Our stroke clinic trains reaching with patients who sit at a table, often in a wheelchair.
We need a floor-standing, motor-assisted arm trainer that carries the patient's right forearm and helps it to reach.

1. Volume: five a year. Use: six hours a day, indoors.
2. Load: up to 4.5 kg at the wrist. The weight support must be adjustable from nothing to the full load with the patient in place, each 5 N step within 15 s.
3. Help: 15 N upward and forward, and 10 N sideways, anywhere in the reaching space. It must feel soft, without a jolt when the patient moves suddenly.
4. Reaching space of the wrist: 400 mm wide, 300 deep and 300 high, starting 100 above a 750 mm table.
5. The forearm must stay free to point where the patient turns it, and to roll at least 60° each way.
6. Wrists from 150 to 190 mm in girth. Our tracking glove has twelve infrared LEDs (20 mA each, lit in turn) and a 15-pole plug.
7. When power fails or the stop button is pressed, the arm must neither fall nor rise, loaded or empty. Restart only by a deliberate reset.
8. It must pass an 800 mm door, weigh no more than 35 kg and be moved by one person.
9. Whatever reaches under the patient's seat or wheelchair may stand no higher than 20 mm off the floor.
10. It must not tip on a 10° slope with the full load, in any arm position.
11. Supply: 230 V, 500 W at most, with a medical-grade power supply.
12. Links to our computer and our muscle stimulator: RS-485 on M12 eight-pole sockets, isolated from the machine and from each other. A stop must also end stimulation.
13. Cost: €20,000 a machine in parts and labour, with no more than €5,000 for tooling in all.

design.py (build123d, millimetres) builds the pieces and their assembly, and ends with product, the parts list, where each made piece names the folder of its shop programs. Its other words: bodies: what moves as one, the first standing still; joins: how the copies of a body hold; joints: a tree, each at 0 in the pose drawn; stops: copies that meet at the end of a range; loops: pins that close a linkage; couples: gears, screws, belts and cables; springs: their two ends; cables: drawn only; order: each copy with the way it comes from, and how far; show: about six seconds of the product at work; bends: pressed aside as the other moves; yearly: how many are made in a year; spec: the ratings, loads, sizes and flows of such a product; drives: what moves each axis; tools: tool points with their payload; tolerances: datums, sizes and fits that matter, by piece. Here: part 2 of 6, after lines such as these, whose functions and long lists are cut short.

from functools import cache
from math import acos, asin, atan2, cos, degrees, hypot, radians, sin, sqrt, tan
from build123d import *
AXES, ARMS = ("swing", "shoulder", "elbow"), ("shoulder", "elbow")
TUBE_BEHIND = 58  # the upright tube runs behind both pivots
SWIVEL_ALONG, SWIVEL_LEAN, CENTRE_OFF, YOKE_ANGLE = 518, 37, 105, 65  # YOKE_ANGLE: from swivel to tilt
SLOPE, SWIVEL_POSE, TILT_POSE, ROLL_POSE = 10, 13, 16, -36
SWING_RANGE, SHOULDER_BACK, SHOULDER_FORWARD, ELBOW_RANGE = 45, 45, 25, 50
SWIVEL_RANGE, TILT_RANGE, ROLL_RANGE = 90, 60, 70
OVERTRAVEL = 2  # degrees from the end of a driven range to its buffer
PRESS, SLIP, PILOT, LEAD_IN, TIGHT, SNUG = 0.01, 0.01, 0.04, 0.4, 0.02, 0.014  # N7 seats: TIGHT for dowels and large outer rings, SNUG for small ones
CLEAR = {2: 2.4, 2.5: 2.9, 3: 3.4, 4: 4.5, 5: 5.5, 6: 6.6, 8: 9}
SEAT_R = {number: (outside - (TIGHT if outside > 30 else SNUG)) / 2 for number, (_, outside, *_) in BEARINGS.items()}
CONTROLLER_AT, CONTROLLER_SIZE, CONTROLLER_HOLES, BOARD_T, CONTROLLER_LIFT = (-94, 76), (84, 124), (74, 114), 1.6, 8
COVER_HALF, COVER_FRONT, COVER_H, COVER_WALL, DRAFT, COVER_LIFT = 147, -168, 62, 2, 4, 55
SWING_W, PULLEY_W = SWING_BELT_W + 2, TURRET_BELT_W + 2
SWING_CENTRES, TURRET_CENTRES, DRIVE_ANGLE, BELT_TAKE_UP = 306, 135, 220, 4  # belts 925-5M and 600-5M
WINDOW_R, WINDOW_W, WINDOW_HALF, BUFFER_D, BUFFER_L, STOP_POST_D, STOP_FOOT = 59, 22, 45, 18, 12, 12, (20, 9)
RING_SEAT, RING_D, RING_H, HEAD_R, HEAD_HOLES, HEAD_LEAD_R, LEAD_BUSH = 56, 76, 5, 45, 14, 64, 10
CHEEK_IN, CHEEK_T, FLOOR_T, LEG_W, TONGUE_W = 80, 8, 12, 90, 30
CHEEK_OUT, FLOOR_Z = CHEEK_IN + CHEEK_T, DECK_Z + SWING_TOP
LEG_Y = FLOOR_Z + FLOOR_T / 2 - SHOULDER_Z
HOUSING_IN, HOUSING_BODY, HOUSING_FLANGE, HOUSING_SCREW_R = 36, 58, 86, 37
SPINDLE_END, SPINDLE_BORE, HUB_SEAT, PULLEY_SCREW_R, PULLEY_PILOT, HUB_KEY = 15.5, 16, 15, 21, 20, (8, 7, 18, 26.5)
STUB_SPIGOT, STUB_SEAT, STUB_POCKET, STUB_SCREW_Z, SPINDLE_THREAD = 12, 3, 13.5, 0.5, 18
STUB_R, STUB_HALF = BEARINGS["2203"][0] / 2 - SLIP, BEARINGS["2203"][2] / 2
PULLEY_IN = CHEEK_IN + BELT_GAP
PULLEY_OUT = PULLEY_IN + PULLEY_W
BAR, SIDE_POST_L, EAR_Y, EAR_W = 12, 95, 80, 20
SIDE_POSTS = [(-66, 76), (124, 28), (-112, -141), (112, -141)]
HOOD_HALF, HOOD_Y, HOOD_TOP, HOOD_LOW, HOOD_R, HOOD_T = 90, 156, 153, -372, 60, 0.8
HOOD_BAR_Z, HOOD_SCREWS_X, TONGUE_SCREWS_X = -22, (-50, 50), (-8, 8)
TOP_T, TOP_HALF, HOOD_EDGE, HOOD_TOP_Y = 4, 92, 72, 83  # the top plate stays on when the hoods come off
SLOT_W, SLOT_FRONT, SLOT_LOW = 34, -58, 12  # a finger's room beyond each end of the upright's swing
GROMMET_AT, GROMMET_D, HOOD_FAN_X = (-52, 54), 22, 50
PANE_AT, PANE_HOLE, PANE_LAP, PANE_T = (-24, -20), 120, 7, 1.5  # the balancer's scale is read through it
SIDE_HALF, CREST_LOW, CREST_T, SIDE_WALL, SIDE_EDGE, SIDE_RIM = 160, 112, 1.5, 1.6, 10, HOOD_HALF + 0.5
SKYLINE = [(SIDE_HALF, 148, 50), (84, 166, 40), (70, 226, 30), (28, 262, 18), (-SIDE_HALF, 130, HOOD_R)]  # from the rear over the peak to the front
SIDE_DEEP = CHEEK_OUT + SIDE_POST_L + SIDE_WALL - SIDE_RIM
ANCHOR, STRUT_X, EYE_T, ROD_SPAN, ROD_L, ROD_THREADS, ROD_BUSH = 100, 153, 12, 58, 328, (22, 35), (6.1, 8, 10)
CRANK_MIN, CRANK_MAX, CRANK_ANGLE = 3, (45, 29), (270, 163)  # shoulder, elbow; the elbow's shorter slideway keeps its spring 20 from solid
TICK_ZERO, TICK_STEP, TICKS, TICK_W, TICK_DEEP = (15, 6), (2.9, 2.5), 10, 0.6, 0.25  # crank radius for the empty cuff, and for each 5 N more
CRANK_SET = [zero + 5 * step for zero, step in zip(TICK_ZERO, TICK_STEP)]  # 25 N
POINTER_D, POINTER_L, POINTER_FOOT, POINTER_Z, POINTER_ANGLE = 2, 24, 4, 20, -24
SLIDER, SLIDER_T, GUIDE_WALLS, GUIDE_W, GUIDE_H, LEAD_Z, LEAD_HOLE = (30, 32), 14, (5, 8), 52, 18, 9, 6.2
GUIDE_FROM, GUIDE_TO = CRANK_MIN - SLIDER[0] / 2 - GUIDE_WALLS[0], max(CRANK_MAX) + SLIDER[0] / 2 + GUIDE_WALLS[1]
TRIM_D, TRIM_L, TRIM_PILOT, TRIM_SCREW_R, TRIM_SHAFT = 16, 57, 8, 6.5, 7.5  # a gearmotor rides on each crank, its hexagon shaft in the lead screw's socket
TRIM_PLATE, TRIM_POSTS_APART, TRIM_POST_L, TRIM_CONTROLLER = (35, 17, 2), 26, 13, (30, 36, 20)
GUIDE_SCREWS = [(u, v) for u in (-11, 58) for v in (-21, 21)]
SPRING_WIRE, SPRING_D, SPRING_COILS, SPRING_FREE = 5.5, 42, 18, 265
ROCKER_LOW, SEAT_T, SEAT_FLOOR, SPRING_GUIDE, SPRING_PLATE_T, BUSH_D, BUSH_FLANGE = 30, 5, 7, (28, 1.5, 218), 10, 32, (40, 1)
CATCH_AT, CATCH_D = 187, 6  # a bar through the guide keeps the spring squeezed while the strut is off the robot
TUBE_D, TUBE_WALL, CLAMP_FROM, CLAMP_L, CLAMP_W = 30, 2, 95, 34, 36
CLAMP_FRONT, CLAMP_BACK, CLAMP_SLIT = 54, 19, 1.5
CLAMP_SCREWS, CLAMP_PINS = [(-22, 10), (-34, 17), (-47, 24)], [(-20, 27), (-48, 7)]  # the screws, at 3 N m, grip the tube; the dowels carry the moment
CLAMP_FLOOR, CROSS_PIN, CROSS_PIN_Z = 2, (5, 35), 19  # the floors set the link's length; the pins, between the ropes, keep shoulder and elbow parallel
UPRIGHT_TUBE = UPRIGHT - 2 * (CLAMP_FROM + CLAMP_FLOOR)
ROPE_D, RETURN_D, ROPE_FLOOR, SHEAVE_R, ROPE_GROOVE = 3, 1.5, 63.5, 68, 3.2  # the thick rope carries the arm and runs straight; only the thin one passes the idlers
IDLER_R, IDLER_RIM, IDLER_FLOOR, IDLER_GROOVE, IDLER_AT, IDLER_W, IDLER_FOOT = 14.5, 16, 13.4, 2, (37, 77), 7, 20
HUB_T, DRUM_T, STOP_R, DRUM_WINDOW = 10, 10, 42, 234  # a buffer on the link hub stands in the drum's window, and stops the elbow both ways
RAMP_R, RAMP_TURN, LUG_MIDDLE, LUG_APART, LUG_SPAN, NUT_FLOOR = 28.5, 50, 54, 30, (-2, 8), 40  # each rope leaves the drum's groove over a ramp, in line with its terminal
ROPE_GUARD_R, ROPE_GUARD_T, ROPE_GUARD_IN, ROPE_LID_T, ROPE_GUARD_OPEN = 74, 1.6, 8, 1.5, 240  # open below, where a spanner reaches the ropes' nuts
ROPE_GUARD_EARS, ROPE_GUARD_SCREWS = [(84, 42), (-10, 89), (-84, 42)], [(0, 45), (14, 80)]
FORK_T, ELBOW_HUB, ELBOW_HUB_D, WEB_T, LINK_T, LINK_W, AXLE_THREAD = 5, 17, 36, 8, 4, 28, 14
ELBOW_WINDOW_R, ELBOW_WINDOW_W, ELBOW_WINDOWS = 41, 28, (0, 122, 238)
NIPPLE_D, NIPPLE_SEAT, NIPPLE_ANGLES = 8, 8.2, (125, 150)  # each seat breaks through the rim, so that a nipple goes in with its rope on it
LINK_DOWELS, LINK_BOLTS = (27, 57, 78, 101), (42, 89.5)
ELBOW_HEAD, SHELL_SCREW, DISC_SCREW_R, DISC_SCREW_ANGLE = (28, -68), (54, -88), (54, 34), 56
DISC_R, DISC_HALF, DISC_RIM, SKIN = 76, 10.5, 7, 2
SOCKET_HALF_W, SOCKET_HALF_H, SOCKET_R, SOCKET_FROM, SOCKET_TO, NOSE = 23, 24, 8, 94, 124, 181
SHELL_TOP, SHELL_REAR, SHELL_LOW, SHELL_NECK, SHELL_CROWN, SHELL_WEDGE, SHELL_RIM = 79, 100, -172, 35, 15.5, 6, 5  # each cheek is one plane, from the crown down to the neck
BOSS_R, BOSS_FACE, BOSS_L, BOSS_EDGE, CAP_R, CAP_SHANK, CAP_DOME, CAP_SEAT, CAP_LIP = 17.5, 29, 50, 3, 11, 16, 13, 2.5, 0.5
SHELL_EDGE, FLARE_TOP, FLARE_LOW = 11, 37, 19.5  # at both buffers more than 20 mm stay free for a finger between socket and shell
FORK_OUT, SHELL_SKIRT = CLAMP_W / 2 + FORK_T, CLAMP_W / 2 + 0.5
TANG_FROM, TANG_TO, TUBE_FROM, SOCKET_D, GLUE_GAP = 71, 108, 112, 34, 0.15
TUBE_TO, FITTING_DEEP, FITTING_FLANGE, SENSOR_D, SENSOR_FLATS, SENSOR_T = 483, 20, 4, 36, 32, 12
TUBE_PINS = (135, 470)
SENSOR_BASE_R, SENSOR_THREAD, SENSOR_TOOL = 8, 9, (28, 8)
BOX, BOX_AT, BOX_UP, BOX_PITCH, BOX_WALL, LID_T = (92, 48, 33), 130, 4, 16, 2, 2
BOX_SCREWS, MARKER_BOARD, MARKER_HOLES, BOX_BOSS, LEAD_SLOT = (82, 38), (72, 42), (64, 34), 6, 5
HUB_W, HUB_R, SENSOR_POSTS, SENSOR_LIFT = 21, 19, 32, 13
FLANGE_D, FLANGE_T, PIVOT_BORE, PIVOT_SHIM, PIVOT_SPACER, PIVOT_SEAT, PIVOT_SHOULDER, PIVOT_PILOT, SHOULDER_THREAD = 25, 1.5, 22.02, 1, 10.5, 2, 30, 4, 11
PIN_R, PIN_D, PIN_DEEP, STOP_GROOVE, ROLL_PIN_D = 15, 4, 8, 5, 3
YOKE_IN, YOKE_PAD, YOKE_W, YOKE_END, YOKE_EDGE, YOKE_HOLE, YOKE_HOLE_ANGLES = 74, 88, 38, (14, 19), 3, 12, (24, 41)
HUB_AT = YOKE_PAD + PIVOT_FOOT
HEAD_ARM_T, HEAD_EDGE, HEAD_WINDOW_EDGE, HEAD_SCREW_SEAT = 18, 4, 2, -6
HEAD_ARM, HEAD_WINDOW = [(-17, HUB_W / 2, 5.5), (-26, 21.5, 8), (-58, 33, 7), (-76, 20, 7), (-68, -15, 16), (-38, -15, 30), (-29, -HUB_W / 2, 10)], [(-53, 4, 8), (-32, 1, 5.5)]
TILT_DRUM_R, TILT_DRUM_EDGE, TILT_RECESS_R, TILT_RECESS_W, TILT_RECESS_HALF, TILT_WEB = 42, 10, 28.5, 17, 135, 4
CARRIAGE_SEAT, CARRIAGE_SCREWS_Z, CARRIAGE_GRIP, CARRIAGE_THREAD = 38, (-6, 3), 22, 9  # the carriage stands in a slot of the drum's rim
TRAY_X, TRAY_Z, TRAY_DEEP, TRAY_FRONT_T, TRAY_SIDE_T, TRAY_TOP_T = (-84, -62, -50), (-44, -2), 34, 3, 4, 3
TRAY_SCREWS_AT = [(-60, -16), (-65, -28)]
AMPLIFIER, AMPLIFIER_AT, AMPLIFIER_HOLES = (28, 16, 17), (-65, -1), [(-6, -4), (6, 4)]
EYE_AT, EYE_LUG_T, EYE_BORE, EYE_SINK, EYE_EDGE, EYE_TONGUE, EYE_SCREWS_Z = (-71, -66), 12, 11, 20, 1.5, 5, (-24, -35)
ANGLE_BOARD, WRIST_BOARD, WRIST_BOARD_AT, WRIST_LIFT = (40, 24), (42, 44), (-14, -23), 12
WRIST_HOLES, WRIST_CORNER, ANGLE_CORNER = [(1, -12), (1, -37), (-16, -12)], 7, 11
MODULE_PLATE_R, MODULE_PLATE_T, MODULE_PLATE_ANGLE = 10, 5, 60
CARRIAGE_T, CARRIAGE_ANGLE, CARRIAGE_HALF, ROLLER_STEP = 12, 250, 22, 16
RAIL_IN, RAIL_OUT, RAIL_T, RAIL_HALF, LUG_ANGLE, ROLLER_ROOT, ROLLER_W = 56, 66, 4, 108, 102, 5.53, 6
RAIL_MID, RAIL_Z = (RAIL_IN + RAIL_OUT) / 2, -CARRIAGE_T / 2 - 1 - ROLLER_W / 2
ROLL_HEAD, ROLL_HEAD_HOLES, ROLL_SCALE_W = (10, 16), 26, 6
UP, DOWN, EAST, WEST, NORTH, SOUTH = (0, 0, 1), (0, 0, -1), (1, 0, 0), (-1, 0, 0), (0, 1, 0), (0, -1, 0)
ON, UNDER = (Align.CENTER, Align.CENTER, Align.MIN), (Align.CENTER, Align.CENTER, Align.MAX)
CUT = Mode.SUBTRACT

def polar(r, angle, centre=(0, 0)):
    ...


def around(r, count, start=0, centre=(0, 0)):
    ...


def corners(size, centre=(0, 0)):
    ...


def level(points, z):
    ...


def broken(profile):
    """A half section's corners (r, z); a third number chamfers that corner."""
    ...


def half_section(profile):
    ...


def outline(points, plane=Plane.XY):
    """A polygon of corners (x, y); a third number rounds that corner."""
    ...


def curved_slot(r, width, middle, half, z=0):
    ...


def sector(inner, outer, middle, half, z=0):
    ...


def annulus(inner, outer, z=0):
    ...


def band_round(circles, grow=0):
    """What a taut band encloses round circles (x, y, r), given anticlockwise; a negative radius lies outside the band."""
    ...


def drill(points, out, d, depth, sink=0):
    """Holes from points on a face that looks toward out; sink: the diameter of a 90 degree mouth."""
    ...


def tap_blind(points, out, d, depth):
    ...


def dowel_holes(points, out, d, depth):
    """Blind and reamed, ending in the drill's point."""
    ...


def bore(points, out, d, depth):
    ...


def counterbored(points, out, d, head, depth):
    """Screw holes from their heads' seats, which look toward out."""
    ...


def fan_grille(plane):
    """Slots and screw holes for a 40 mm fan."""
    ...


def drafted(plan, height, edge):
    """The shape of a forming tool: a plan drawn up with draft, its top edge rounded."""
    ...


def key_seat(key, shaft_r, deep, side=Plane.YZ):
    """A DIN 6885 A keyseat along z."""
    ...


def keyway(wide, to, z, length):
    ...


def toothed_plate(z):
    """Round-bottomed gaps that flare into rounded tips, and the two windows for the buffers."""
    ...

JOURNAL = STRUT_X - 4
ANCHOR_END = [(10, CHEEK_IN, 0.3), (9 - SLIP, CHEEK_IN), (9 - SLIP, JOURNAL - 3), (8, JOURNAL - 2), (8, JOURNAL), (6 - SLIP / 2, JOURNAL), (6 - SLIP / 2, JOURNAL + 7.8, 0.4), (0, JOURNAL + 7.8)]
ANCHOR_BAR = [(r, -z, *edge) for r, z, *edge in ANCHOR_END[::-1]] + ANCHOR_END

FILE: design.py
SHOULDER_HOUSING = [(SEAT_R["6005"], HOUSING_IN, 0.5), (HOUSING_BODY / 2 - 1, HOUSING_IN, 0.5), (HOUSING_BODY / 2 - 1, CHEEK_IN - 7), (HOUSING_FLANGE / 2, CHEEK_IN - 7, 0.5), (HOUSING_FLANGE / 2, CHEEK_IN, 0.5),
                    (HOUSING_BODY / 2 - PILOT / 2, CHEEK_IN), (HOUSING_BODY / 2 - PILOT / 2, CHEEK_OUT, 0.6), (SEAT_R["6005"], CHEEK_OUT, 0.5), (SEAT_R["6005"], CHEEK_OUT - 12), (21.5, CHEEK_OUT - 12),
                    (21.5, HOUSING_IN + 12), (SEAT_R["6005"], HOUSING_IN + 12)]
SHOULDER_SPINDLE = [(0, SPINDLE_END + STUB_SEAT), (STUB_SPIGOT / 2, SPINDLE_END + STUB_SEAT), (STUB_SPIGOT / 2, SPINDLE_END, LEAD_IN),
                    (12.5 - SLIP / 2, SPINDLE_END, 0.8), (12.5 - SLIP / 2, CHEEK_OUT), (15, CHEEK_OUT), (15, PULLEY_IN - 6), (RING_SEAT / 2, PULLEY_IN - 6, 0.5),
                    (RING_SEAT / 2, PULLEY_IN, 0.5), (PULLEY_PILOT / 2 - PILOT / 2, PULLEY_IN), (PULLEY_PILOT / 2 - PILOT / 2, PULLEY_IN + 4, 0.6), (SPINDLE_BORE / 2, PULLEY_IN + 4, 0.5), (SPINDLE_BORE / 2, HOUSING_IN + 12),
                    (0, HOUSING_IN + 12 - 0.3 * SPINDLE_BORE)]
SPINDLE_SPACER = [(12.6, HOUSING_IN + 12, 0.3), (15, HOUSING_IN + 12), (15, CHEEK_OUT - 12), (12.6, CHEEK_OUT - 12, 0.3)]
WASHER_RIM = [(16, HUB_SEAT - 6, 0.5), (16, HUB_SEAT, 0.5)]
END_WASHER = [(4.5, HUB_SEAT), (4.5, HUB_SEAT - 1.5), (9, HUB_SEAT - 6), *WASHER_RIM]
DRUM_STUB = [(CLEAR[8] / 2, STUB_SCREW_Z), (STUB_POCKET / 2, STUB_SCREW_Z), (STUB_POCKET / 2, -STUB_HALF), (STUB_R, -STUB_HALF, 1), (STUB_R, HUB_SEAT - 6), *WASHER_RIM,
             (STUB_SPIGOT / 2 - PILOT / 2, HUB_SEAT), (STUB_SPIGOT / 2 - PILOT / 2, HUB_SEAT + STUB_SEAT, LEAD_IN), (CLEAR[8] / 2, HUB_SEAT + STUB_SEAT)]
PULLEY_DOWEL = polar(PULLEY_SCREW_R, 45)


def turned(profile):
    with BuildPart() as part:
        revolve(half_section(profile), Axis.Z)
    return part.part


def make_anchor_bar():
    with BuildPart() as part:
        revolve(half_section(ANCHOR_BAR), Axis.Z)
        for out in (UP, DOWN):
            tap_blind([(0, 0, out[2] * ANCHOR_END[-1][1])], out, 5, 11)
    return part.part


def make_shoulder_housing():
    with BuildPart() as part:
        revolve(half_section(SHOULDER_HOUSING), Axis.Z)
        drill(level(around(HOUSING_SCREW_R, 4, 45), CHEEK_IN), UP, CLEAR[6], 7)
    return part.part


def make_shoulder_spindle():
    with BuildPart() as part:
        revolve(half_section(SHOULDER_SPINDLE), Axis.Z)
        tap_blind([(0, 0, SPINDLE_END)], DOWN, 8, SPINDLE_THREAD)
        extrude(key_seat(HUB_KEY, 12.5, 4, Plane.YZ.rotated((0, 0, 90))), 5, mode=CUT)
        drill(level(around(PULLEY_SCREW_R, 4), PULLEY_IN), UP, 5, 6)
        drill([(*PULLEY_DOWEL, PULLEY_IN)], UP, 4 - TIGHT, 6)
    return part.part


def make_spindle_spacer():
    return turned(SPINDLE_SPACER)


def make_end_washer():
    return turned(END_WASHER)


def make_drum_stub():
    return turned(DRUM_STUB)


PULLEY_HUB_R, PULLEY_RIM_R, PULLEY_SLOT_W, PULLEY_RECESS = 29, 73, 16, 15
PULLEY_WINDOW_R = (PULLEY_HUB_R + PULLEY_RIM_R) / 2


def make_joint_pulley():
    with BuildPart() as part:
        extrude(toothed_plate(0), PULLEY_W, dir=UP)
        for middle, half, deep in ((0, 28, PULLEY_RECESS), (90, WINDOW_HALF + 3, PULLEY_W), (180, 26, PULLEY_W), (270, WINDOW_HALF + 3, PULLEY_W)):
            with BuildSketch():
                add(sector(PULLEY_HUB_R, PULLEY_RIM_R, middle, half))
                fillet(vertices(), 6)
            extrude(amount=deep, dir=UP, mode=CUT)
        with BuildSketch():
            with Locations((PULLEY_WINDOW_R, 0)):
                SlotOverall(PULLEY_RIM_R - PULLEY_HUB_R - 2, PULLEY_SLOT_W)
        extrude(amount=PULLEY_W, mode=CUT)
        bore([(0, 0, PULLEY_W)], UP, PULLEY_PILOT, PULLEY_W)
        drill(level(around(PULLEY_SCREW_R, 4), PULLEY_W), UP, CLEAR[5], PULLEY_W)
        drill(level(around(PULLEY_SCREW_R, 4), PULLEY_W), UP, 9.5, PULLEY_W - 6)
        drill([(*PULLEY_DOWEL, PULLEY_W)], UP, 4, PULLEY_W)
        tap_blind(level(GUIDE_SCREWS, PULLEY_W), UP, 5, PULLEY_W - PULLEY_RECESS)
    return part.part


# ---------------------------------------------------------------- hood

HOOD_SCREWS = [(x, HOOD_BAR_Z) for x in HOOD_SCREWS_X] + [(x, LEG_Y) for x in TONGUE_SCREWS_X]
HOOD_TOP_SCREWS = {way: [(x, way * HOOD_TOP_Y) for x in HOOD_SCREWS_X] for way in (-1, 1)}
TOP_SCREWS = corners((CHEEK_IN + CHEEK_OUT, 2 * EAR_Y))
HOOD_FAN_Z = polar(TURRET_CENTRES, DRIVE_ANGLE)[1]
HOOD_FANS = {way: Plane((-way * HOOD_FAN_X, way * HOOD_Y, HOOD_FAN_Z), x_dir=EAST, z_dir=(0, -way, 0)) for way in (-1, 1)}  # each blows on the damper behind it


def make_top_plate():
    with BuildPart() as part:
        with BuildSketch():
            RectangleRounded(2 * HOOD_HALF, 2 * TOP_HALF, 2)
            add(outline([(-SLOT_W / 2, SLOT_FRONT, 12), (SLOT_W / 2, SLOT_FRONT, 12), (SLOT_W / 2, HOOD_Y), (-SLOT_W / 2, HOOD_Y)]), mode=CUT)
        extrude(amount=TOP_T)
        drill([(*GROMMET_AT, TOP_T)], UP, GROMMET_D, TOP_T)
        drill(level(TOP_SCREWS, TOP_T), UP, CLEAR[4], TOP_T, 9)
        drill(level(HOOD_TOP_SCREWS[-1] + HOOD_TOP_SCREWS[1], TOP_T), UP, 4, TOP_T)
    return part.part


def hood(way):
    y, top, t = HOOD_Y, HOOD_TOP, HOOD_T
    side = [(HOOD_EDGE, top), (y, top, HOOD_R), (y, HOOD_LOW), (y + t, HOOD_LOW), (y + t, top + t, HOOD_R + t), (HOOD_EDGE, top + t)]
    with BuildPart() as part:
        extrude(outline([(way * u, *rest) for u, *rest in side], Plane.YZ), HOOD_HALF, both=True)
        drill([(x, way * (y + t), z) for x, z in HOOD_SCREWS], (0, way, 0), CLEAR[5], t)
        drill(level(HOOD_TOP_SCREWS[way], top + t), UP, CLEAR[5], t)
        extrude(fan_grille(HOOD_FANS[way]), t, dir=(0, way, 0), mode=CUT)
        if way > 0:  # the upright's slot runs over the top and down the back
            extrude(outline([(-SLOT_W / 2, SLOT_LOW, 12), (SLOT_W / 2, SLOT_LOW, 12), (SLOT_W / 2, top + 5), (-SLOT_W / 2, top + 5)], Plane.XZ), y + 5, dir=NORTH, mode=CUT)
    return part.part


def make_front_hood():
    return hood(-1)


def make_rear_hood():
    return hood(1)


def side_plan(grow, z=0):
    with BuildSketch() as plan:
        add(outline([(-SIDE_HALF, HOOD_LOW, 40), (SIDE_HALF, HOOD_LOW, 40), *SKYLINE]))
        if grow:
            offset(amount=grow)
    return Pos(0, 0, z) * plan.sketch


def side_cover_form(rear, inset, below=0):
    """rear: the way along x in which the robot's back lies."""
    form = drafted(side_plan(below * tan(radians(DRAFT)) - inset, -below), SIDE_DEEP - inset + below, SIDE_EDGE - inset)
    return form if rear > 0 else form.mirror(Plane.YZ)


def side_cover(rear):
    with BuildPart() as part:
        add(side_cover_form(rear, 0))
        add(side_cover_form(rear, SIDE_WALL), mode=CUT)
        drill(level(SIDE_POSTS, SIDE_DEEP), UP, CLEAR[5], 5)
        drill([(*PANE_AT, SIDE_DEEP)], UP, PANE_HOLE, 5)
    return part.part


def make_right_side_cover():
    return side_cover(1)


def make_left_side_cover():
    return side_cover(-1)


def make_window_pane():
    with BuildPart() as part:
        Cylinder(PANE_HOLE / 2 + PANE_LAP, PANE_T, align=ON)
    return part.part


def make_crest():
    with BuildPart() as part:
        with BuildSketch():
            add(side_plan(-SIDE_WALL - 0.15))
            split(bisect_by=Plane.XZ.offset(-CREST_LOW), keep=Keep.BOTTOM)
        extrude(amount=CREST_T)
    return part.part


# ---------------------------------------------------------------- balancers

PIN_Z = JOURNAL - PULLEY_OUT
CRANK_BLANK = [(0, 0), (22, 0), (22, SLIDER_T - 0.1), (8, SLIDER_T - 0.1), (8, PIN_Z), (6 - SLIP / 2, PIN_Z), (6 - SLIP / 2, PIN_Z + 7.8, 0.4), (0, PIN_Z + 7.8)]
GUIDE_BORE = SPRING_GUIDE[0] / 2 - SPRING_GUIDE[1]
SPRING_SEAT = [(3.3, 0), (22, 0, 0.5), (22, SEAT_T, 0.5), (GUIDE_BORE - 0.05, SEAT_T), (GUIDE_BORE - 0.05, SEAT_T + 18, 1), (6, SEAT_T + 18), (6, SEAT_FLOOR), (3.3, SEAT_FLOOR)]
RODS = [(s * ROD_SPAN / 2, 0) for s in (-1, 1)]


POINTER_TIP, POINTER_WAY = polar(POINTER_FOOT + POINTER_L, POINTER_ANGLE), (*polar(1, POINTER_ANGLE), 0)
POINTER_HOLE, POINTER_DEEP = (*polar(8, POINTER_ANGLE), POINTER_Z), 8.6 - POINTER_FOOT
TRIM_SCREWS, TRIM_POSTS = around(TRIM_SCREW_R, 4, 45), around(TRIM_POSTS_APART / 2, 2)
TRIM_POST_HOLES = [(GUIDE_FROM, v, LEAD_Z) for v, _ in TRIM_POSTS]


def ticks(k):
    """The scale from 0 to 45 N, as (place along the guide, first and last place across it); every second tick is long."""
    return [(TICK_ZERO[k] + n * TICK_STEP[k] + round(POINTER_TIP[0], 1), -10, -13 if n % 2 else -15) for n in range(TICKS)]


def crank_guide(k):
    length, middle, stroke = GUIDE_TO - GUIDE_FROM, (CRANK_MIN + CRANK_MAX[k]) / 2, CRANK_MAX[k] - CRANK_MIN
    with BuildPart() as part:
        with BuildSketch():
            with Locations((GUIDE_FROM + length / 2, 0)):
                RectangleRounded(length, GUIDE_W, 4)
        extrude(amount=GUIDE_H)
        with BuildSketch():
            with Locations((middle, 0)):
                RectangleRounded(stroke + SLIDER[0], SLIDER[1], 5.5)
        extrude(amount=SLIDER_T, mode=CUT)
        with BuildSketch():
            with Locations((middle, 0)):
                SlotCenterToCenter(stroke, 17)
        extrude(amount=GUIDE_H, mode=CUT)
        drill(level(GUIDE_SCREWS, 0), DOWN, CLEAR[5], GUIDE_H)
        drill([(GUIDE_FROM, 0, LEAD_Z)], WEST, LEAD_HOLE, length)
        drill(TRIM_POST_HOLES, WEST, 3, GUIDE_WALLS[0] + 3)
        with BuildSketch(Plane.XY.offset(GUIDE_H)):
            for u, first, last in ticks(k):
                with Locations((u, (first + last) / 2)):
                    SlotCenterToCenter(first - last, TICK_W, rotation=90)
        extrude(amount=-TICK_DEEP, taper=45, mode=CUT)
    return part.part


def make_crank_guide():
    return crank_guide(0)


def make_elbow_crank_guide():
    return crank_guide(1)


def make_trim_motor_plate():
    with BuildPart() as part:
        with BuildSketch():
            RectangleRounded(*TRIM_PLATE[:2], 4)
        extrude(amount=TRIM_PLATE[2])
        for points, d in (([(0, 0)], TRIM_PILOT), (TRIM_SCREWS, CLEAR[2]), (TRIM_POSTS, CLEAR[3])):
            drill(level(points, 0), DOWN, d, TRIM_PLATE[2])
    return part.part


def make_crank_block():
    with BuildPart() as part:
        revolve(half_section(CRANK_BLANK), Axis.Z)
        with BuildSketch():
            RectangleRounded(SLIDER[0], SLIDER[1] - 0.1, 6)
        extrude(amount=40, mode=Mode.INTERSECT)
        tap_blind([(0, 0, CRANK_BLANK[-1][1])], UP, 5, 11)
        drill([(SLIDER[0] / 2, 0, LEAD_Z)], EAST, 6, SLIDER[0])
        dowel_holes([POINTER_HOLE], POINTER_WAY, POINTER_D, POINTER_DEEP)
    return part.part


def bearing_eye():
    bore([(0, 0, EYE_T / 2)], UP, 2 * SEAT_R["6001"], EYE_T / 2 + 4)
    drill([(0, 0, EYE_T / 2)], UP, 24, EYE_T)


def make_crosshead():
    end = ROD_SPAN / 2 + 7
    half = [(end, -10, 2), (end, 10, 2), (23, 10, 6), (12, 20, 10)]
    with BuildPart() as part:
        upper = half[1:] + [(-x, *rest) for x, *rest in half[:0:-1]]
        extrude(outline(upper + [(-x, -y, r) for x, y, r in upper]), EYE_T / 2, both=True)
        bearing_eye()
        drill([(x, 10, 0) for x, _ in RODS], NORTH, 6, 20)
    return part.part


def make_rocker():
    # its wings guide the tie rods, so that the strut can't fold sideways
    end, wing = ROD_SPAN / 2 + 7, ROD_BUSH[2] - ROCKER_LOW
    half = [(end, -ROCKER_LOW, 2), (end, wing, 2), (19, wing, 5.5), (19, 20, 18)]
    with BuildPart() as part:
        extrude(outline(half + [(-x, *rest) for x, *rest in half[::-1]]), EYE_T / 2, both=True)
        bearing_eye()
        tap_blind([(0, -ROCKER_LOW, 0)], SOUTH, 6, 11)
        drill([(x, -ROCKER_LOW, 0) for x, _ in RODS], SOUTH, ROD_BUSH[1], ROD_BUSH[2] + 1)
    return part.part


def make_tie_rod():
    return turned([(0, -ROD_L), (3, -ROD_L, 0.5), (3, 0, 0.5), (0, 0)])  # smooth between its M6 ends


def make_spring_seat():
    return turned(SPRING_SEAT)


def tube(d, wall, length):
    with BuildPart() as part:
        extrude(annulus(d / 2 - wall, d / 2), length)
    return part.part


def make_spring_guide():
    with BuildPart() as part:
        add(tube(*SPRING_GUIDE))
        drill([(0, SPRING_GUIDE[0] / 2, CATCH_AT)], NORTH, CATCH_D, SPRING_GUIDE[0])
    return part.part


def make_spring_plate():
    with BuildPart() as part:
        extrude(band_round([(*RODS[1], 7), (0, 0, 22), (*RODS[0], 7), (0, 0, 22)]), SPRING_PLATE_T)
        bore([(0, 0, SPRING_PLATE_T)], UP, BUSH_D, SPRING_PLATE_T)
        drill(level(RODS, SPRING_PLATE_T), UP, CLEAR[6], SPRING_PLATE_T)
    return part.part


CRANK_PINS = [polar(r, angle) for r, angle in zip(CRANK_SET, CRANK_ANGLE)]
SQUEEZE = [hypot(x, y + ANCHOR) for x, y in CRANK_PINS]
SPRING_FITTED = [SPRING_FREE - d for d in SQUEEZE]


def make_shoulder_spring():
    return tube(SPRING_D, SPRING_WIRE, SPRING_FITTED[0])  # the coil's envelope


def make_elbow_spring():
    return tube(SPRING_D, SPRING_WIRE, SPRING_FITTED[1])  # the coil's envelope


# ---------------------------------------------------------------- upright link

CLAMP_BOLTS = [(TUBE_BEHIND + x, CLAMP_FROM + y) for x, y in CLAMP_SCREWS]
CLAMP_DOWELS = [(TUBE_BEHIND + x, CLAMP_FROM + y) for x, y in CLAMP_PINS]
CLAMP_EDGES = (TUBE_BEHIND - CLAMP_FRONT, TUBE_BEHIND + CLAMP_BACK, CLAMP_FROM + CLAMP_L)


ROPE_R = ROPE_FLOOR + ROPE_D / 2
SHEAVE_GROOVE = [(SHEAVE_R, -ROPE_GROOVE / 2), (ROPE_FLOOR, -ROPE_GROOVE / 2), (ROPE_FLOOR, ROPE_GROOVE / 2), (SHEAVE_R, ROPE_GROOVE / 2)]
ROPE_DRUM = [(SEAT_R["2203"], -DRUM_T / 2, 0.5), (SHEAVE_R, -DRUM_T / 2, 0.5), *SHEAVE_GROOVE, (SHEAVE_R, DRUM_T / 2, 0.5), (22, DRUM_T / 2), (22, HOUSING_IN - 2, 0.5),
             (15.5, HOUSING_IN - 2), (15.5, HOUSING_IN), (12.5, HOUSING_IN, 0.5), (12.5, HUB_SEAT), (17, HUB_SEAT), (17, STUB_HALF), (SEAT_R["2203"], STUB_HALF)]
IDLER = [(6.5, -IDLER_W / 2), (IDLER_RIM, -IDLER_W / 2, 0.4), (IDLER_RIM, IDLER_W / 2, 0.4), (SEAT_R["625"], IDLER_W / 2, 0.4), (SEAT_R["625"], -2.5), (6.5, -2.5)]
IDLER_POST = [(2.6, 2.5), (4, 2.5), (4, 4.5), (IDLER_FOOT / 2, 12), (IDLER_FOOT / 2, CLAMP_W / 2, 0.4), (2.6, CLAMP_W / 2)]
# The lugs' frames on the drum, for the carrying and the return rope: x runs outward, y along the terminal.
LUG_FRAMES = [Rot(0, 0, LUG_MIDDLE + s * LUG_APART) * Rot(90 + 90 * s, 0, 0) for s in (-1, 1)]
RAMP_AT = polar(ROPE_FLOOR - RAMP_R, -RAMP_TURN)
TERMINAL_X = RAMP_AT[0] + RAMP_R + ROPE_D / 2
DRUM_STOP, STOP_HALF = polar(STOP_R, 90 - CRANK_ANGLE[1] - DRUM_WINDOW - SLOPE), ELBOW_RANGE + OVERTRAVEL - degrees((WINDOW_W - BUFFER_D) / 2 / STOP_R)


def make_link_hub():
    front, back, top = CLAMP_EDGES
    with BuildPart() as part:
        with BuildSketch(Plane.XY.offset(CLAMP_W / 2)):
            add(band_round([(0, 0, 26), (*DRUM_STOP, 12), (back - 14, CLAMP_FROM, 8), (back - 26, top - 6, 6), (front + 6, top - 6, 6)]))
        extrude(amount=HUB_T)
        with Locations((0, 0, HUB_SEAT)):
            Cylinder(22, CLAMP_W / 2 - HUB_SEAT, align=ON)
        with Locations((0, 0, CLAMP_W / 2 + HUB_T)):
            Cylinder(22, HOUSING_IN - 2 - CLAMP_W / 2 - HUB_T, align=ON)
            Cylinder(15.5, HOUSING_IN - CLAMP_W / 2 - HUB_T, align=ON)
        bore([(0, 0, HOUSING_IN)], UP, 25, HOUSING_IN)
        keyway(HUB_KEY[0], 15.8, HUB_SEAT, HOUSING_IN)
        drill(level(CLAMP_BOLTS + CLAMP_DOWELS, CLAMP_W / 2 + HUB_T), UP, 6, HUB_T)
        drill([(*IDLER_AT, CLAMP_W / 2 + HUB_T)], UP, 5, HUB_T)
        drill([(*DRUM_STOP, CLAMP_W / 2 + HUB_T)], UP, CLEAR[8], HUB_T)
        drill(level(ROPE_GUARD_SCREWS, CLAMP_W / 2 + HUB_T), UP, 4, HUB_T)
    return part.part


def drum_notches():
    """Ahead of each lug a ramp, which runs on 20 degrees past the rope and falls away under the terminal; between the lugs, room for the nuts."""
    start, end = polar(5, -90 - RAMP_TURN, polar(ROPE_FLOOR, -RAMP_TURN)), polar(RAMP_R, 20, RAMP_AT)
    crest, foot = polar(RAMP_R / cos(radians(10 + RAMP_TURN / 2)), 10 - RAMP_TURN / 2, RAMP_AT), end[0] - (LUG_SPAN[0] - end[1]) * tan(radians(20))
    ramp = outline([polar(20, -RAMP_TURN, start), (*start, 3.2), (*crest, RAMP_R), (foot, LUG_SPAN[0], 3.2), (90, LUG_SPAN[0])])
    (a, b), (c, e) = ([tuple((frame * Pos(x, LUG_SPAN[1])).position)[:2] for x in (90, NUT_FLOOR)] for frame in LUG_FRAMES)
    return [frame * ramp for frame in LUG_FRAMES] + [outline([a, (*b, 4), (*e, 4), c])]


def make_rope_drum():
    with BuildPart() as part:
        revolve(half_section(ROPE_DRUM), Axis.Z)
        extrude(curved_slot(STOP_R, WINDOW_W, DRUM_WINDOW, STOP_HALF), DRUM_T / 2, both=True, mode=CUT)
        for notch in drum_notches():
            extrude(notch, DRUM_T / 2, both=True, mode=CUT)
        with Locations(*[frame * Pos(TERMINAL_X, LUG_SPAN[1]) * Rot(-90, 0, 0) for frame in LUG_FRAMES]):
            Cylinder(CLEAR[6] / 2, LUG_SPAN[1] - LUG_SPAN[0] + 4, align=UNDER, mode=CUT)
        keyway(HUB_KEY[0], 15.8, HUB_SEAT, HOUSING_IN)
    return part.part


def make_idler():
    with BuildPart() as part:
        revolve(half_section(IDLER), Axis.Z)
        with BuildSketch(Plane.XZ):
            with Locations((IDLER_FLOOR + 3, 0)):
                SlotOverall(6, IDLER_GROOVE)
        revolve(axis=Axis.Z, mode=CUT)
    return part.part


def make_idler_post():
    return turned(IDLER_POST)


def rope_guard_plan(inset):
    rear, *others = ROPE_GUARD_EARS
    return band_round([(0, 0, ROPE_GUARD_R), (*rear, 5), (67, others[0][1], 5), *[(*at, 5) for at in others]], -inset)


def rope_guard_mouth():
    with BuildSketch() as mouth:
        Circle(24)
        Polygon((0, -24), (80, -70), (80, 70), (0, 24), align=None, rotation=ROPE_GUARD_OPEN)
    return mouth.sketch


def make_rope_guard():
    """A tray on the link hub, round drum and idler; the tube clamp closes it above."""
    floor = CLAMP_W / 2 - ROPE_GUARD_T
    with BuildPart() as part:
        extrude(Pos(0, 0, -ROPE_GUARD_IN) * rope_guard_plan(0), CLAMP_W / 2 + ROPE_GUARD_IN, dir=UP)
        with BuildSketch(Plane.XY.offset(floor)) as room:
            add(rope_guard_plan(ROPE_GUARD_T))
            with Locations(*ROPE_GUARD_EARS):
                Circle(4.5, mode=CUT)
            fillet([v for at in ROPE_GUARD_EARS for v in room.vertices().sort_by_distance((*at, 0))[:2]], 1.5)
        extrude(amount=-floor - ROPE_GUARD_IN, mode=CUT)
        with Locations((CLAMP_EDGES[0] + 2, CLAMP_FROM, floor)):
            Box(CLAMP_FRONT + 7, 4, floor + ROPE_GUARD_IN, align=(Align.MIN, Align.MAX, Align.MAX), mode=CUT)
        extrude(rope_guard_mouth(), CLAMP_W / 2, both=True, mode=CUT)
        drill([(*IDLER_AT, floor)], DOWN, IDLER_FOOT + 0.6, ROPE_GUARD_T)
        drill([(*DRUM_STOP, floor)], DOWN, STOP_FOOT[0] + 0.6, ROPE_GUARD_T)
        drill(level(ROPE_GUARD_SCREWS, floor), DOWN, CLEAR[4], ROPE_GUARD_T)
        drill(level(ROPE_GUARD_EARS, -ROPE_GUARD_IN), DOWN, 2.5, 14)
    return part.part


def make_rope_guard_lid():
    with BuildPart() as part:
        extrude(rope_guard_plan(0), ROPE_LID_T, dir=UP)
        extrude(rope_guard_mouth(), ROPE_LID_T, both=True, mode=CUT)
        drill(level(ROPE_GUARD_EARS, ROPE_LID_T), UP, CLEAR[3], ROPE_LID_T)
    return part.part

def make_tube_clamp():
    with BuildPart() as part:
        extrude(outline([(-CLAMP_FRONT, -CLAMP_W / 2, 2), (CLAMP_BACK, -CLAMP_W / 2, 12), (CLAMP_BACK, CLAMP_W / 2, 12), (-CLAMP_FRONT, CLAMP_W / 2, 2)]), CLAMP_L)
        bore([(0, 0, CLAMP_L)], UP, TUBE_D, CLAMP_L - CLAMP_FLOOR)
        drill([(0, 0, 0)], DOWN, TUBE_D - 2 * TUBE_WALL, CLAMP_FLOOR)
        Box(CLAMP_FRONT, CLAMP_SLIT, CLAMP_L, align=(Align.MAX, Align.CENTER, Align.MIN), mode=CUT)
        drill([(x, CLAMP_W / 2, z) for x, z in CLAMP_SCREWS], NORTH, CLEAR[6], CLAMP_W)
        drill([(x, CLAMP_W / 2, z) for x, z in CLAMP_PINS], NORTH, 6 - TIGHT, CLAMP_W)
        drill([(0, CLAMP_W / 2, CROSS_PIN_Z)], NORTH, CROSS_PIN[0] - TIGHT, CLAMP_W)
    return part.part


CROSS_PIN_HOLES = (CROSS_PIN_Z - CLAMP_FLOOR, UPRIGHT_TUBE + CLAMP_FLOOR - CROSS_PIN_Z)


def make_upright_tube():
    with BuildPart() as part:
        add(tube(TUBE_D, TUBE_WALL, UPRIGHT_TUBE))
        drill([(TUBE_D / 2, 0, z) for z in CROSS_PIN_HOLES], EAST, CROSS_PIN[0], TUBE_D)
    return part.part


# ---------------------------------------------------------------- elbow

FORK_BOLTS, FORK_DOWELS = ([(x, -y) for x, y in places] for places in (CLAMP_BOLTS, CLAMP_DOWELS))
FORK_IDLER = (IDLER_AT[0], -IDLER_AT[1])
ELBOW_HEAD_SCREWS = [polar(s * 7, ELBOW_HEAD[1] + 90, polar(*ELBOW_HEAD)) for s in (-1, 1)]
ELBOW_HALF = [(SHEAVE_R, WEB_T / 2, 0.5), (ELBOW_HUB_D / 2, WEB_T / 2), (ELBOW_HUB_D / 2, ELBOW_HUB, 0.5), (SEAT_R["6001"], ELBOW_HUB, 0.5), (SEAT_R["6001"], ELBOW_HUB - 8), (12.5, ELBOW_HUB - 8)]
ELBOW_PULLEY = [(r, -z, *edge) for r, z, *edge in ELBOW_HALF[::-1]] + SHEAVE_GROOVE + ELBOW_HALF
AXLE_HALF = FORK_OUT - 0.2
ELBOW_AXLE = [(0, -AXLE_HALF), (6 - SLIP / 2, -AXLE_HALF, 0.5), (6 - SLIP / 2, AXLE_HALF, 0.5), (0, AXLE_HALF)]
AXLE_SPACER = [(6.1, 8 - ELBOW_HUB, 0.3), (8, 8 - ELBOW_HUB), (8, ELBOW_HUB - 8), (6.1, ELBOW_HUB - 8, 0.3)]
CAP_FOOT, CAP_RECESS = BOSS_FACE - FORK_OUT, 11
DOME_Z = CAP_FOOT + CAP_LIP - sqrt(CAP_DOME ** 2 - CAP_R ** 2)
CAP_H = DOME_Z + sqrt(CAP_DOME ** 2 - (CAP_RECESS / 2 + 0.5) ** 2)
PIVOT_CAP = [(CLEAR[6] / 2, 0), (CAP_SHANK / 2, 0, 0.4), (CAP_SHANK / 2, CAP_FOOT), (CAP_R, CAP_FOOT), (CAP_R, CAP_H), (CAP_RECESS / 2, CAP_H), (CAP_RECESS / 2, CAP_FOOT + CAP_SEAT),
             (CLEAR[6] / 2, CAP_FOOT + CAP_SEAT)]
DISC_SCREWS = [[polar(r, s * DISC_SCREW_ANGLE) for s in (-1, 1)] for r in DISC_SCREW_R]


def fork_plan(grow=0):
    front, back, low = CLAMP_EDGES
    return band_round([(0, 0, 15), (front + 6, 6 - low, 6), (back - 26, 6 - low, 6), (back - 16, -CLAMP_FROM, 8)], grow)


def make_fork_plate():
    with BuildPart() as part:
        extrude(fork_plan(), FORK_T)
        extrude(outline([(6, -40, 5), (26, -40, 5), (40, -64, 5), (24, -66, 6), (20, -92, 4), (11, -92, 4)]), FORK_T, mode=CUT)
        bore([(0, 0, FORK_T)], UP, 12, FORK_T)
        drill(level(FORK_BOLTS, FORK_T), UP, CLEAR[6], FORK_T)
        drill(level(FORK_DOWELS, FORK_T), UP, 6, FORK_T)
        drill([(*FORK_IDLER, FORK_T)], UP, CLEAR[5], FORK_T)
        drill(level(ELBOW_HEAD_SCREWS + [SHELL_SCREW], FORK_T), UP, 3, FORK_T)
    return part.part


def make_elbow_pulley():
    with BuildPart() as part:
        revolve(half_section(ELBOW_PULLEY), Axis.Z)
        for middle in ELBOW_WINDOWS:
            extrude(curved_slot(ELBOW_WINDOW_R, ELBOW_WINDOW_W, middle, 12), WEB_T / 2, both=True, mode=CUT)
        drill([(-s, 0, WEB_T / 2) for s in LINK_DOWELS[:2]], UP, 6 - TIGHT, WEB_T)
        drill([(*polar(ROPE_R, angle), WEB_T / 2) for angle in NIPPLE_ANGLES], UP, NIPPLE_SEAT, WEB_T)
        drill([(-LINK_BOLTS[0], 0, WEB_T / 2)], UP, CLEAR[4], WEB_T)
        drill(level(DISC_SCREWS[0] + DISC_SCREWS[1], WEB_T / 2), UP, 3, WEB_T)
    return part.part


def make_elbow_axle():
    with BuildPart() as part:
        revolve(half_section(ELBOW_AXLE), Axis.Z)
        for out in (UP, DOWN):
            tap_blind([(0, 0, out[2] * AXLE_HALF)], out, 6, AXLE_THREAD)
    return part.part


def make_axle_spacer():
    return turned(AXLE_SPACER)


def make_pivot_cap():
    with BuildPart() as part:
        with BuildSketch(Plane.XZ):
            add(outline(broken(PIVOT_CAP)))
            with Locations((0, DOME_Z)):
                Circle(CAP_DOME, mode=Mode.INTERSECT)
        revolve(axis=Axis.Z)
    return part.part


def make_link_plate():
    near = ELBOW_HUB_D / 2 + 1.5
    with BuildPart() as part:
        extrude(outline([(-near, -8, 3), (-near, 8, 3), (-50, LINK_W / 2, 20), (0.5 - TANG_TO, LINK_W / 2, 3), (0.5 - TANG_TO, -LINK_W / 2, 3), (-50, -LINK_W / 2, 20)]), LINK_T)
        drill([(-s, 0, LINK_T) for s in LINK_DOWELS], UP, 6, LINK_T)
        drill([(-s, 0, LINK_T) for s in LINK_BOLTS], UP, CLEAR[4], LINK_T)
    return part.part


def socket_section(along, high, half_w, r, low=None):
    low = low or high
    with BuildSketch(Plane.YZ.offset(-along)) as section:
        with Locations(((high - low) / 2, 0)):
            RectangleRounded(high + low, 2 * half_w, r)
    return section.sketch


@cache
def disc_body(inset):
    """The disc with its rib, square socket and taper; with an inset, the room inside."""
    w, h, r = SOCKET_HALF_W - inset, SOCKET_HALF_H - inset, SOCKET_R - inset
    nose = TUBE_D / 2 + 2.6 - inset
    with BuildPart() as part:
        Cylinder(DISC_R - inset, 2 * (DISC_HALF - inset))
        if not inset:
            for z in (DISC_HALF, -DISC_HALF - 1):
                extrude(annulus(DISC_R - DISC_RIM, DISC_R, z), 1)
            fillet(part.edges().filter_by(GeomType.CIRCLE).filter_by(lambda e: e.radius > DISC_R - 1).filter_by(lambda e: abs(e.arc_center.Z) > DISC_HALF + 0.5), 2.5)
        top, under = FLARE_TOP - inset, FLARE_LOW - inset
        flare = [(62 + inset, top, under), (72, top, under), (78, 32 - inset, under), (85, 27.5 - inset, under + 2), (SOCKET_FROM, h, h), (SOCKET_TO, h, h)]
        loft([socket_section(along, high, w - 8 * (along < 70), r, low) for along, high, low in flare], ruled=True)
        loft([socket_section(SOCKET_TO, h, w, r), socket_section(NOSE, nose, nose, nose - 0.3)], ruled=True)
        extrude(socket_section(ELBOW_HUB_D / 2 + 5 + inset, 11 - inset, 17.4 - inset, 6 - inset), -50)
    return part.part


def disc_cover(screws):
    with BuildPart() as part:
        add(disc_body(0))
        add(disc_body(SKIN), mode=CUT)
        split(bisect_by=Plane.XY.offset(0.1))
        with Locations(*level(screws, WEB_T / 2)):
            Cylinder(5, DISC_HALF - WEB_T / 2 - 1, align=ON)
        with Locations(*level([polar(ROPE_R, angle) for angle in NIPPLE_ANGLES], WEB_T / 2 + 0.4)):  # these keep the nipples in their seats
            Cylinder(2.5, DISC_HALF - WEB_T / 2 - 1.4, align=ON)
        drill(level(screws, DISC_HALF), UP, CLEAR[3], DISC_HALF, 6.8)
        drill([(0, 0, DISC_HALF)], UP, ELBOW_HUB_D + 0.6, DISC_HALF)
        drill([(-NOSE + 9, 0, 0)], WEST, SOCKET_D + 0.5, 45)
        extrude(sector(DISC_R - 4, DISC_R + 1, -52, 80), IDLER_W / 2 + 1.2, dir=UP, mode=CUT)  # rope and idler pass here
    return part.part


def make_right_disc_cover():
    return disc_cover(DISC_SCREWS[0])


def make_left_disc_cover():
    with BuildPart() as part:
        add(mirror(disc_cover(DISC_SCREWS[1]), Plane.XY, mode=Mode.PRIVATE))
    return part.part


def shell_body(inset):
    """Half of the fixed shell round fork and clamp; with an inset, the room inside, open toward the disc."""
    top, rear, low, neck, crown = SHELL_TOP - inset, SHELL_REAR - inset, SHELL_LOW + inset, SHELL_NECK - inset, SHELL_CROWN - inset
    front = [(SHELL_EDGE, top)] + ([(-30, top), (-30, -79), (-3.3, -79)] if inset else [(3, 0), (-15, -8), (-5.3, -81)])
    heel, widest = (TUBE_BEHIND + 20 - inset, low), SHELL_TOP - (SHELL_NECK - SHELL_CROWN) / tan(radians(SHELL_WEDGE))
    above = polar(10, -SHELL_WEDGE, (SHELL_TOP, crown))
    with BuildPart() as part:
        with BuildSketch():
            with BuildLine():
                Polyline(*front, (inset - 3, -137 + inset / 2), (TUBE_BEHIND - 20 + inset / 2, low), heel)
                Spline(heel, (rear, -14), polar(top + 12, 37), (SHELL_EDGE, top), tangents=[(0.2, 1), (-1, 0.12)])
            make_face()
        extrude(amount=neck + 1)
        side = [(above[0], -1), above, (widest, neck, 100), (-136 + inset / 2, neck, 30 - inset), (SHELL_LOW - 3, 22 - inset), (SHELL_LOW - 3, -1)]
        extrude(outline(side, Plane.YZ), 120, both=True, mode=Mode.INTERSECT)
        back = part.faces().filter_by(GeomType.EXTRUSION)[0]
        fillet([edge for edge in back.edges() if edge.bounding_box().min.Z > 1], SHELL_RIM - inset)
    return part.part


def pivot_boss():
    """Stands proud round the pivot, and runs out into the cheek toward the rear."""
    end = BOSS_L + BOSS_R
    with BuildPart() as part:
        extrude(band_round([(0, 0, BOSS_R), (BOSS_L, 0, BOSS_R - 5)]), BOSS_FACE + 1, dir=UP)
        extrude(outline([(-end, 0), (end, 0), (end, SHELL_SKIRT + 2), (CAP_R + 8, BOSS_FACE, 70), (-end, BOSS_FACE)], Plane.XZ), 2 * BOSS_R, both=True, mode=Mode.INTERSECT)
        fillet([edge for edge in part.edges() if edge.bounding_box().min.Z > 1 and edge.bounding_box().size.X > 0.1], BOSS_EDGE)
        split(bisect_by=Plane.XY.offset(SHELL_SKIRT))
    return part.part


def elbow_shell():
    with BuildPart() as part:
        add(shell_body(0))
        with BuildPart(mode=CUT):
            add(shell_body(SKIN))
            with Locations((*SHELL_SCREW, FORK_OUT)):
                Cylinder(5, SHELL_NECK, align=ON, mode=CUT)
            with Locations((0, 0, SHELL_SKIRT)):  # a lip covers the fork's front edge
                Box(BOSS_R, SHELL_TOP, SHELL_NECK, align=(Align.MAX, Align.MAX, Align.MIN), mode=CUT)
        add(pivot_boss())
        extrude(fork_plan(0.4), FORK_OUT, dir=UP, mode=CUT)
        split(bisect_by=Plane.XY.offset(0.1))
        drill([(0, 0, BOSS_FACE)], UP, CAP_SHANK + 0.5, CAP_FOOT)
        counterbored([(*SHELL_SCREW, FORK_OUT + SKIN)], UP, 3, 6.5, SHELL_NECK - FORK_OUT)
        drill([(TUBE_BEHIND, SHELL_LOW, 0)], SOUTH, TUBE_D + 0.6, 37)
    return part.part


def make_right_elbow_shell():
    return elbow_shell()


def make_left_elbow_shell():
    with BuildPart() as part:
        add(mirror(elbow_shell(), Plane.XY, mode=Mode.PRIVATE))
    return part.part


# ---------------------------------------------------------------- forward link

SOCKET_END, CUP_R, FITTING_TOP = TUBE_FROM + 60, (TUBE_D + GLUE_GAP) / 2, TUBE_TO + FITTING_FLANGE
TUBE_SOCKET = [(0, TANG_FROM), (SOCKET_D / 2, TANG_FROM, 0.5), (SOCKET_D / 2, SOCKET_END, 0.5), (CUP_R, SOCKET_END, 0.5), (CUP_R, TUBE_FROM), (0, TUBE_FROM)]
PLUG_R = (TUBE_D - GLUE_GAP) / 2 - TUBE_WALL
END_FITTING = [(0, TUBE_TO - FITTING_DEEP), (PLUG_R, TUBE_TO - FITTING_DEEP, 1), (PLUG_R, TUBE_TO), (TUBE_D / 2, TUBE_TO), (TUBE_D / 2, FITTING_TOP, 0.5), (0, FITTING_TOP)]
SENSOR_BASE, FITTING_SCREWS = (around(SENSOR_BASE_R, 3, 90 + turn) for turn in (0, SWIVEL_LEAN))


def make_tube_socket():
    with BuildPart() as part:
        revolve(half_section(TUBE_SOCKET), Axis.Z)
        with Locations(*[(s * (WEB_T + SOCKET_D) / 2, 0, TANG_TO) for s in (-1, 1)]):
            Box(SOCKET_D, SOCKET_D + 2, TANG_TO, align=UNDER, mode=CUT)
        drill([(WEB_T / 2, 0, s) for s in LINK_DOWELS[2:]], EAST, 6 - TIGHT, WEB_T)
        drill([(WEB_T / 2, 0, LINK_BOLTS[1])], EAST, CLEAR[4], WEB_T)
        drill([(SOCKET_D / 2, 0, TUBE_PINS[0])], EAST, 3 - TIGHT, SOCKET_D)
    return part.part


def make_forward_tube():
    with BuildPart() as part:
        add(tube(TUBE_D, TUBE_WALL, TUBE_TO - TUBE_FROM))
        drill([(TUBE_D / 2, 0, s - TUBE_FROM) for s in TUBE_PINS], EAST, 3, TUBE_D)
    return part.part


def make_end_fitting():
    with BuildPart() as part:
        revolve(half_section(END_FITTING), Axis.Z)
        tap_blind(level(FITTING_SCREWS, FITTING_TOP), UP, 3, SENSOR_THREAD)
        drill([(PLUG_R, 0, TUBE_PINS[1])], EAST, 3 - TIGHT, 2 * PLUG_R)
    return part.part


# Sockets on the boards: place, and the way that the lead leaves (none: upward)
MARKER_PORTS = {"bus": (-36, 6, 180), "encoder": (-36, -6, 180), "markers": (-4, 6, 90)}
WRIST_PORTS = {"bus": (-21, -1.5, 180), "swivel": (-3, -22, 270), "tilt": (21, -6, 0), "roll": (20.5, 8, 0)}
ANGLE_PORT, PORT_H, PLUG_H = (0, 12, 90), 2, 6
CONTROLLER_PORTS = {**{f"{axis} driver": (35, 21.5 - 10.5 * k) for k, axis in enumerate(AXES)}, **{f"{axis} encoder": (35, -11 - 11.5 * k) for k, axis in enumerate(AXES)}, "trim": (35, -46.5),
                    **{name: (16 * k - 16, -55) for k, name in enumerate(("wrist", "force", "marker"))}, "stop": (-36, 41), "turret": (-36, 26),
                    "supply": (-28.2, 55), "relay": (-17, 55), "fan": (-36, -34), "tower fan": (-36, -43), "computer": (1, 57), "stimulator": (21.5, 57)}
BOX_LEAD_Z = BOX_WALL + BOX_BOSS + BOARD_T + PORT_H
# A lead is plugged in with the lid off, and laid in a slot of the wall; a tongue of the lid closes the slot over it.
LEAD_SLOTS = [(Pos(-BOX[0] / 2, 0), LEAD_SLOT + 2 * MARKER_PORTS["bus"][1]), (Pos(MARKER_PORTS["markers"][0], BOX[1] / 2) * Rot(0, 0, -90), 2 * LEAD_SLOT)]  # place, width
FROM_WALL = (Align.MIN, Align.CENTER)


def make_marker_box():
    with BuildPart() as part:
        with BuildSketch():
            RectangleRounded(*BOX[:2], 3)
        extrude(amount=BOX[2])
        with BuildSketch(Plane.XY.offset(BOX_WALL)):
            Rectangle(BOX[0] - 2 * BOX_WALL, BOX[1] - 2 * BOX_WALL)
            with Locations(*corners(BOX_SCREWS)):
                Rectangle(7, 7, mode=CUT)
        extrude(amount=BOX[2], mode=CUT)
        with Locations(*level(corners(MARKER_HOLES), 0)):
            Cylinder(3, BOX_WALL + BOX_BOSS, align=ON)
        drill(level(corners(MARKER_HOLES), BOX_WALL + BOX_BOSS), UP, 1.9, BOX_BOSS)
        drill(level(corners(BOX_SCREWS), BOX[2]), UP, 1.9, 8)
        for slot, wide in LEAD_SLOTS:
            with Locations(slot * Pos(0, 0, BOX_LEAD_Z - LEAD_SLOT / 2)):
                Box(BOX_WALL, wide, BOX[2], align=(*FROM_WALL, Align.MIN), mode=CUT)
    return part.part


def make_box_lid():
    with BuildPart() as part:
        with BuildSketch():
            RectangleRounded(*BOX[:2], 3)
        extrude(amount=LID_T)
        drill(level(corners(BOX_SCREWS), LID_T), UP, 2.6, LID_T)
        for slot, wide in LEAD_SLOTS:
            with Locations(slot):
                Box(LEAD_SLOT, wide - 0.6, BOX[2] - BOX_LEAD_Z - LEAD_SLOT / 2 + 0.4, align=(*FROM_WALL, Align.MAX))
    return part.part


def bare_board(size, holes, d, corner=2):
    with BuildPart() as part:
        with BuildSketch():
            RectangleRounded(*size, corner)
        extrude(amount=BOARD_T)
        drill(level(holes, BOARD_T), UP, d, BOARD_T)
    return part.part


ANGLE_HOLES = [(s * SENSOR_POSTS / 2, 0) for s in (-1, 1)]
WRIST_BOARD_HOLES = [(WRIST_BOARD_AT[0] - y, z - WRIST_BOARD_AT[1]) for y, z in WRIST_HOLES]


def make_controller_board():
    return bare_board(CONTROLLER_SIZE, corners(CONTROLLER_HOLES), 3.2)


def make_marker_board():
    return bare_board(MARKER_BOARD, corners(MARKER_HOLES), 2.7)


def make_angle_board():
    return bare_board(ANGLE_BOARD, ANGLE_HOLES, 2.7, ANGLE_CORNER)


def make_wrist_board():
    return bare_board(WRIST_BOARD, WRIST_BOARD_HOLES, 2.7, WRIST_CORNER)


# ---------------------------------------------------------------- gimbal and cuff

HEAD_ON_TIP = Rot(0, -SWIVEL_LEAN, 0) * Pos(0, 0, HUB_AT - CENTRE_OFF)
TOOL_SCREWS = [(x, HEAD_SCREW_SEAT, z) for x, z in corners(SENSOR_TOOL, (0, CENTRE_OFF - HUB_AT))]
MODULE_POSTS = around(SENSOR_POSTS / 2, 2, MODULE_PLATE_ANGLE)
TRAY_FRONT = -HUB_R - TRAY_FRONT_T
TRAY_SCREWS = [(x, TRAY_FRONT, z) for x, z in TRAY_SCREWS_AT]
ARM_SCREWS = [tuple((HEAD_ON_TIP.inverse() * Pos(x, -HUB_R, z)).position) for x, z in TRAY_SCREWS_AT]
AMPLIFIER_SCREWS = [(AMPLIFIER_AT[0] + x, AMPLIFIER_AT[1] + y) for x, y in AMPLIFIER_HOLES]
WRIST_POSTS = [(TRAY_X[0], y, z) for y, z in WRIST_HOLES]
EYE_THREADS, EYE_HOLES = [(TRAY_X[0], TRAY_FRONT + EYE_LUG_T / 2, z) for z in EYE_SCREWS_Z], [(TRAY_X[0] - EYE_TONGUE, z, -EYE_LUG_T / 2) for z in EYE_SCREWS_Z]
# The yoke's two feet, for swivel and tilt: the way out, the pivot's seat and the stop pin's.
YOKE_FEET = [((*polar(1, angle), 0), (*polar(YOKE_PAD, angle), 0), (*polar(PIN_R, angle + side, polar(YOKE_PAD, angle)), 0)) for angle, side in ((90, 90), (90 + YOKE_ANGLE, -90))]
YOKE_OUT = hypot(YOKE_PAD, HUB_R)
YOKE_HOLES = [((*polar(1, 90 + angle), 0), (*polar(YOKE_OUT, 90 + angle), 0)) for angle in YOKE_HOLE_ANGLES]
TILT_DRUM = [(PIVOT_BORE / 2, -HUB_W / 2, LEAD_IN), (TILT_DRUM_R, -HUB_W / 2, 1), (TILT_DRUM_R, HUB_W / 2), (PIVOT_BORE / 2, HUB_W / 2, LEAD_IN)]
CARRIAGE_THREADS, CARRIAGE_SCREWS = [(0, -CARRIAGE_SEAT, z) for z in CARRIAGE_SCREWS_Z], [(-HUB_AT - z, -CARRIAGE_SEAT - CARRIAGE_GRIP, 0) for z in CARRIAGE_SCREWS_Z]
# the inner rollers sit in clearance holes, and are pushed against the ring before their nuts are tightened
SET_ROLLERS, FIXED_ROLLERS = ([polar(r, CARRIAGE_ANGLE + k * ROLLER_STEP) for k in (-1, 0, 1)] for r in (RAIL_IN - ROLLER_ROOT, RAIL_OUT + ROLLER_ROOT))
ROLLERS = SET_ROLLERS + FIXED_ROLLERS
ROLL_HEAD_SCREWS = [polar(s * ROLL_HEAD_HOLES / 2, CARRIAGE_ANGLE + 90, polar(RAIL_MID, CARRIAGE_ANGLE)) for s in (-1, 1)]
ROLL_PINS = [polar(RAIL_MID, s * (ROLL_RANGE + CARRIAGE_HALF + degrees(asin(ROLL_PIN_D / 2 / RAIL_MID)))) for s in (-1, 1)]
LUGS = [polar(RAIL_MID, s * LUG_ANGLE) for s in (-1, 1)]


def stop_groove(middle, half):
    extrude(curved_slot(PIN_R, PIN_D + 0.2, middle, half - 0.3, -HUB_W / 2), STOP_GROOVE, dir=UP, mode=CUT)


def make_gimbal_head():
    front = Plane.XZ.offset(HUB_R)
    window = front * band_round(HEAD_WINDOW)
    with BuildPart() as part:
        extrude(outline([(HUB_R, -HUB_W / 2, HEAD_EDGE + 0.5), (HUB_R, HUB_W / 2, HEAD_EDGE + 0.5), *HEAD_ARM], front), 2 * HUB_R, dir=NORTH)
        with Locations((-HUB_R, HEAD_ARM_T - HUB_R)):
            Box(100, 2 * HUB_R, 100, align=(Align.MAX, Align.MIN, Align.CENTER), mode=CUT)
        extrude(window, HEAD_ARM_T, dir=NORTH, mode=CUT)
        fillet(part.faces().sort_by(Axis.Y)[0].outer_wire().edges(), HEAD_EDGE)
        fillet(part.faces().sort_by(Axis.Y)[0].inner_wires()[0].edges(), HEAD_WINDOW_EDGE)
        bore([(0, 0, -HUB_W / 2)], DOWN, PIVOT_BORE, HUB_W)
        stop_groove(180, SWIVEL_RANGE)
        counterbored(TOOL_SCREWS, SOUTH, 3, 6, 2 * HUB_R)
        tap_blind(level(MODULE_POSTS, HUB_W / 2), UP, 2.5, 7)
        tap_blind(ARM_SCREWS, SOUTH, 4, 10)
    return part.part
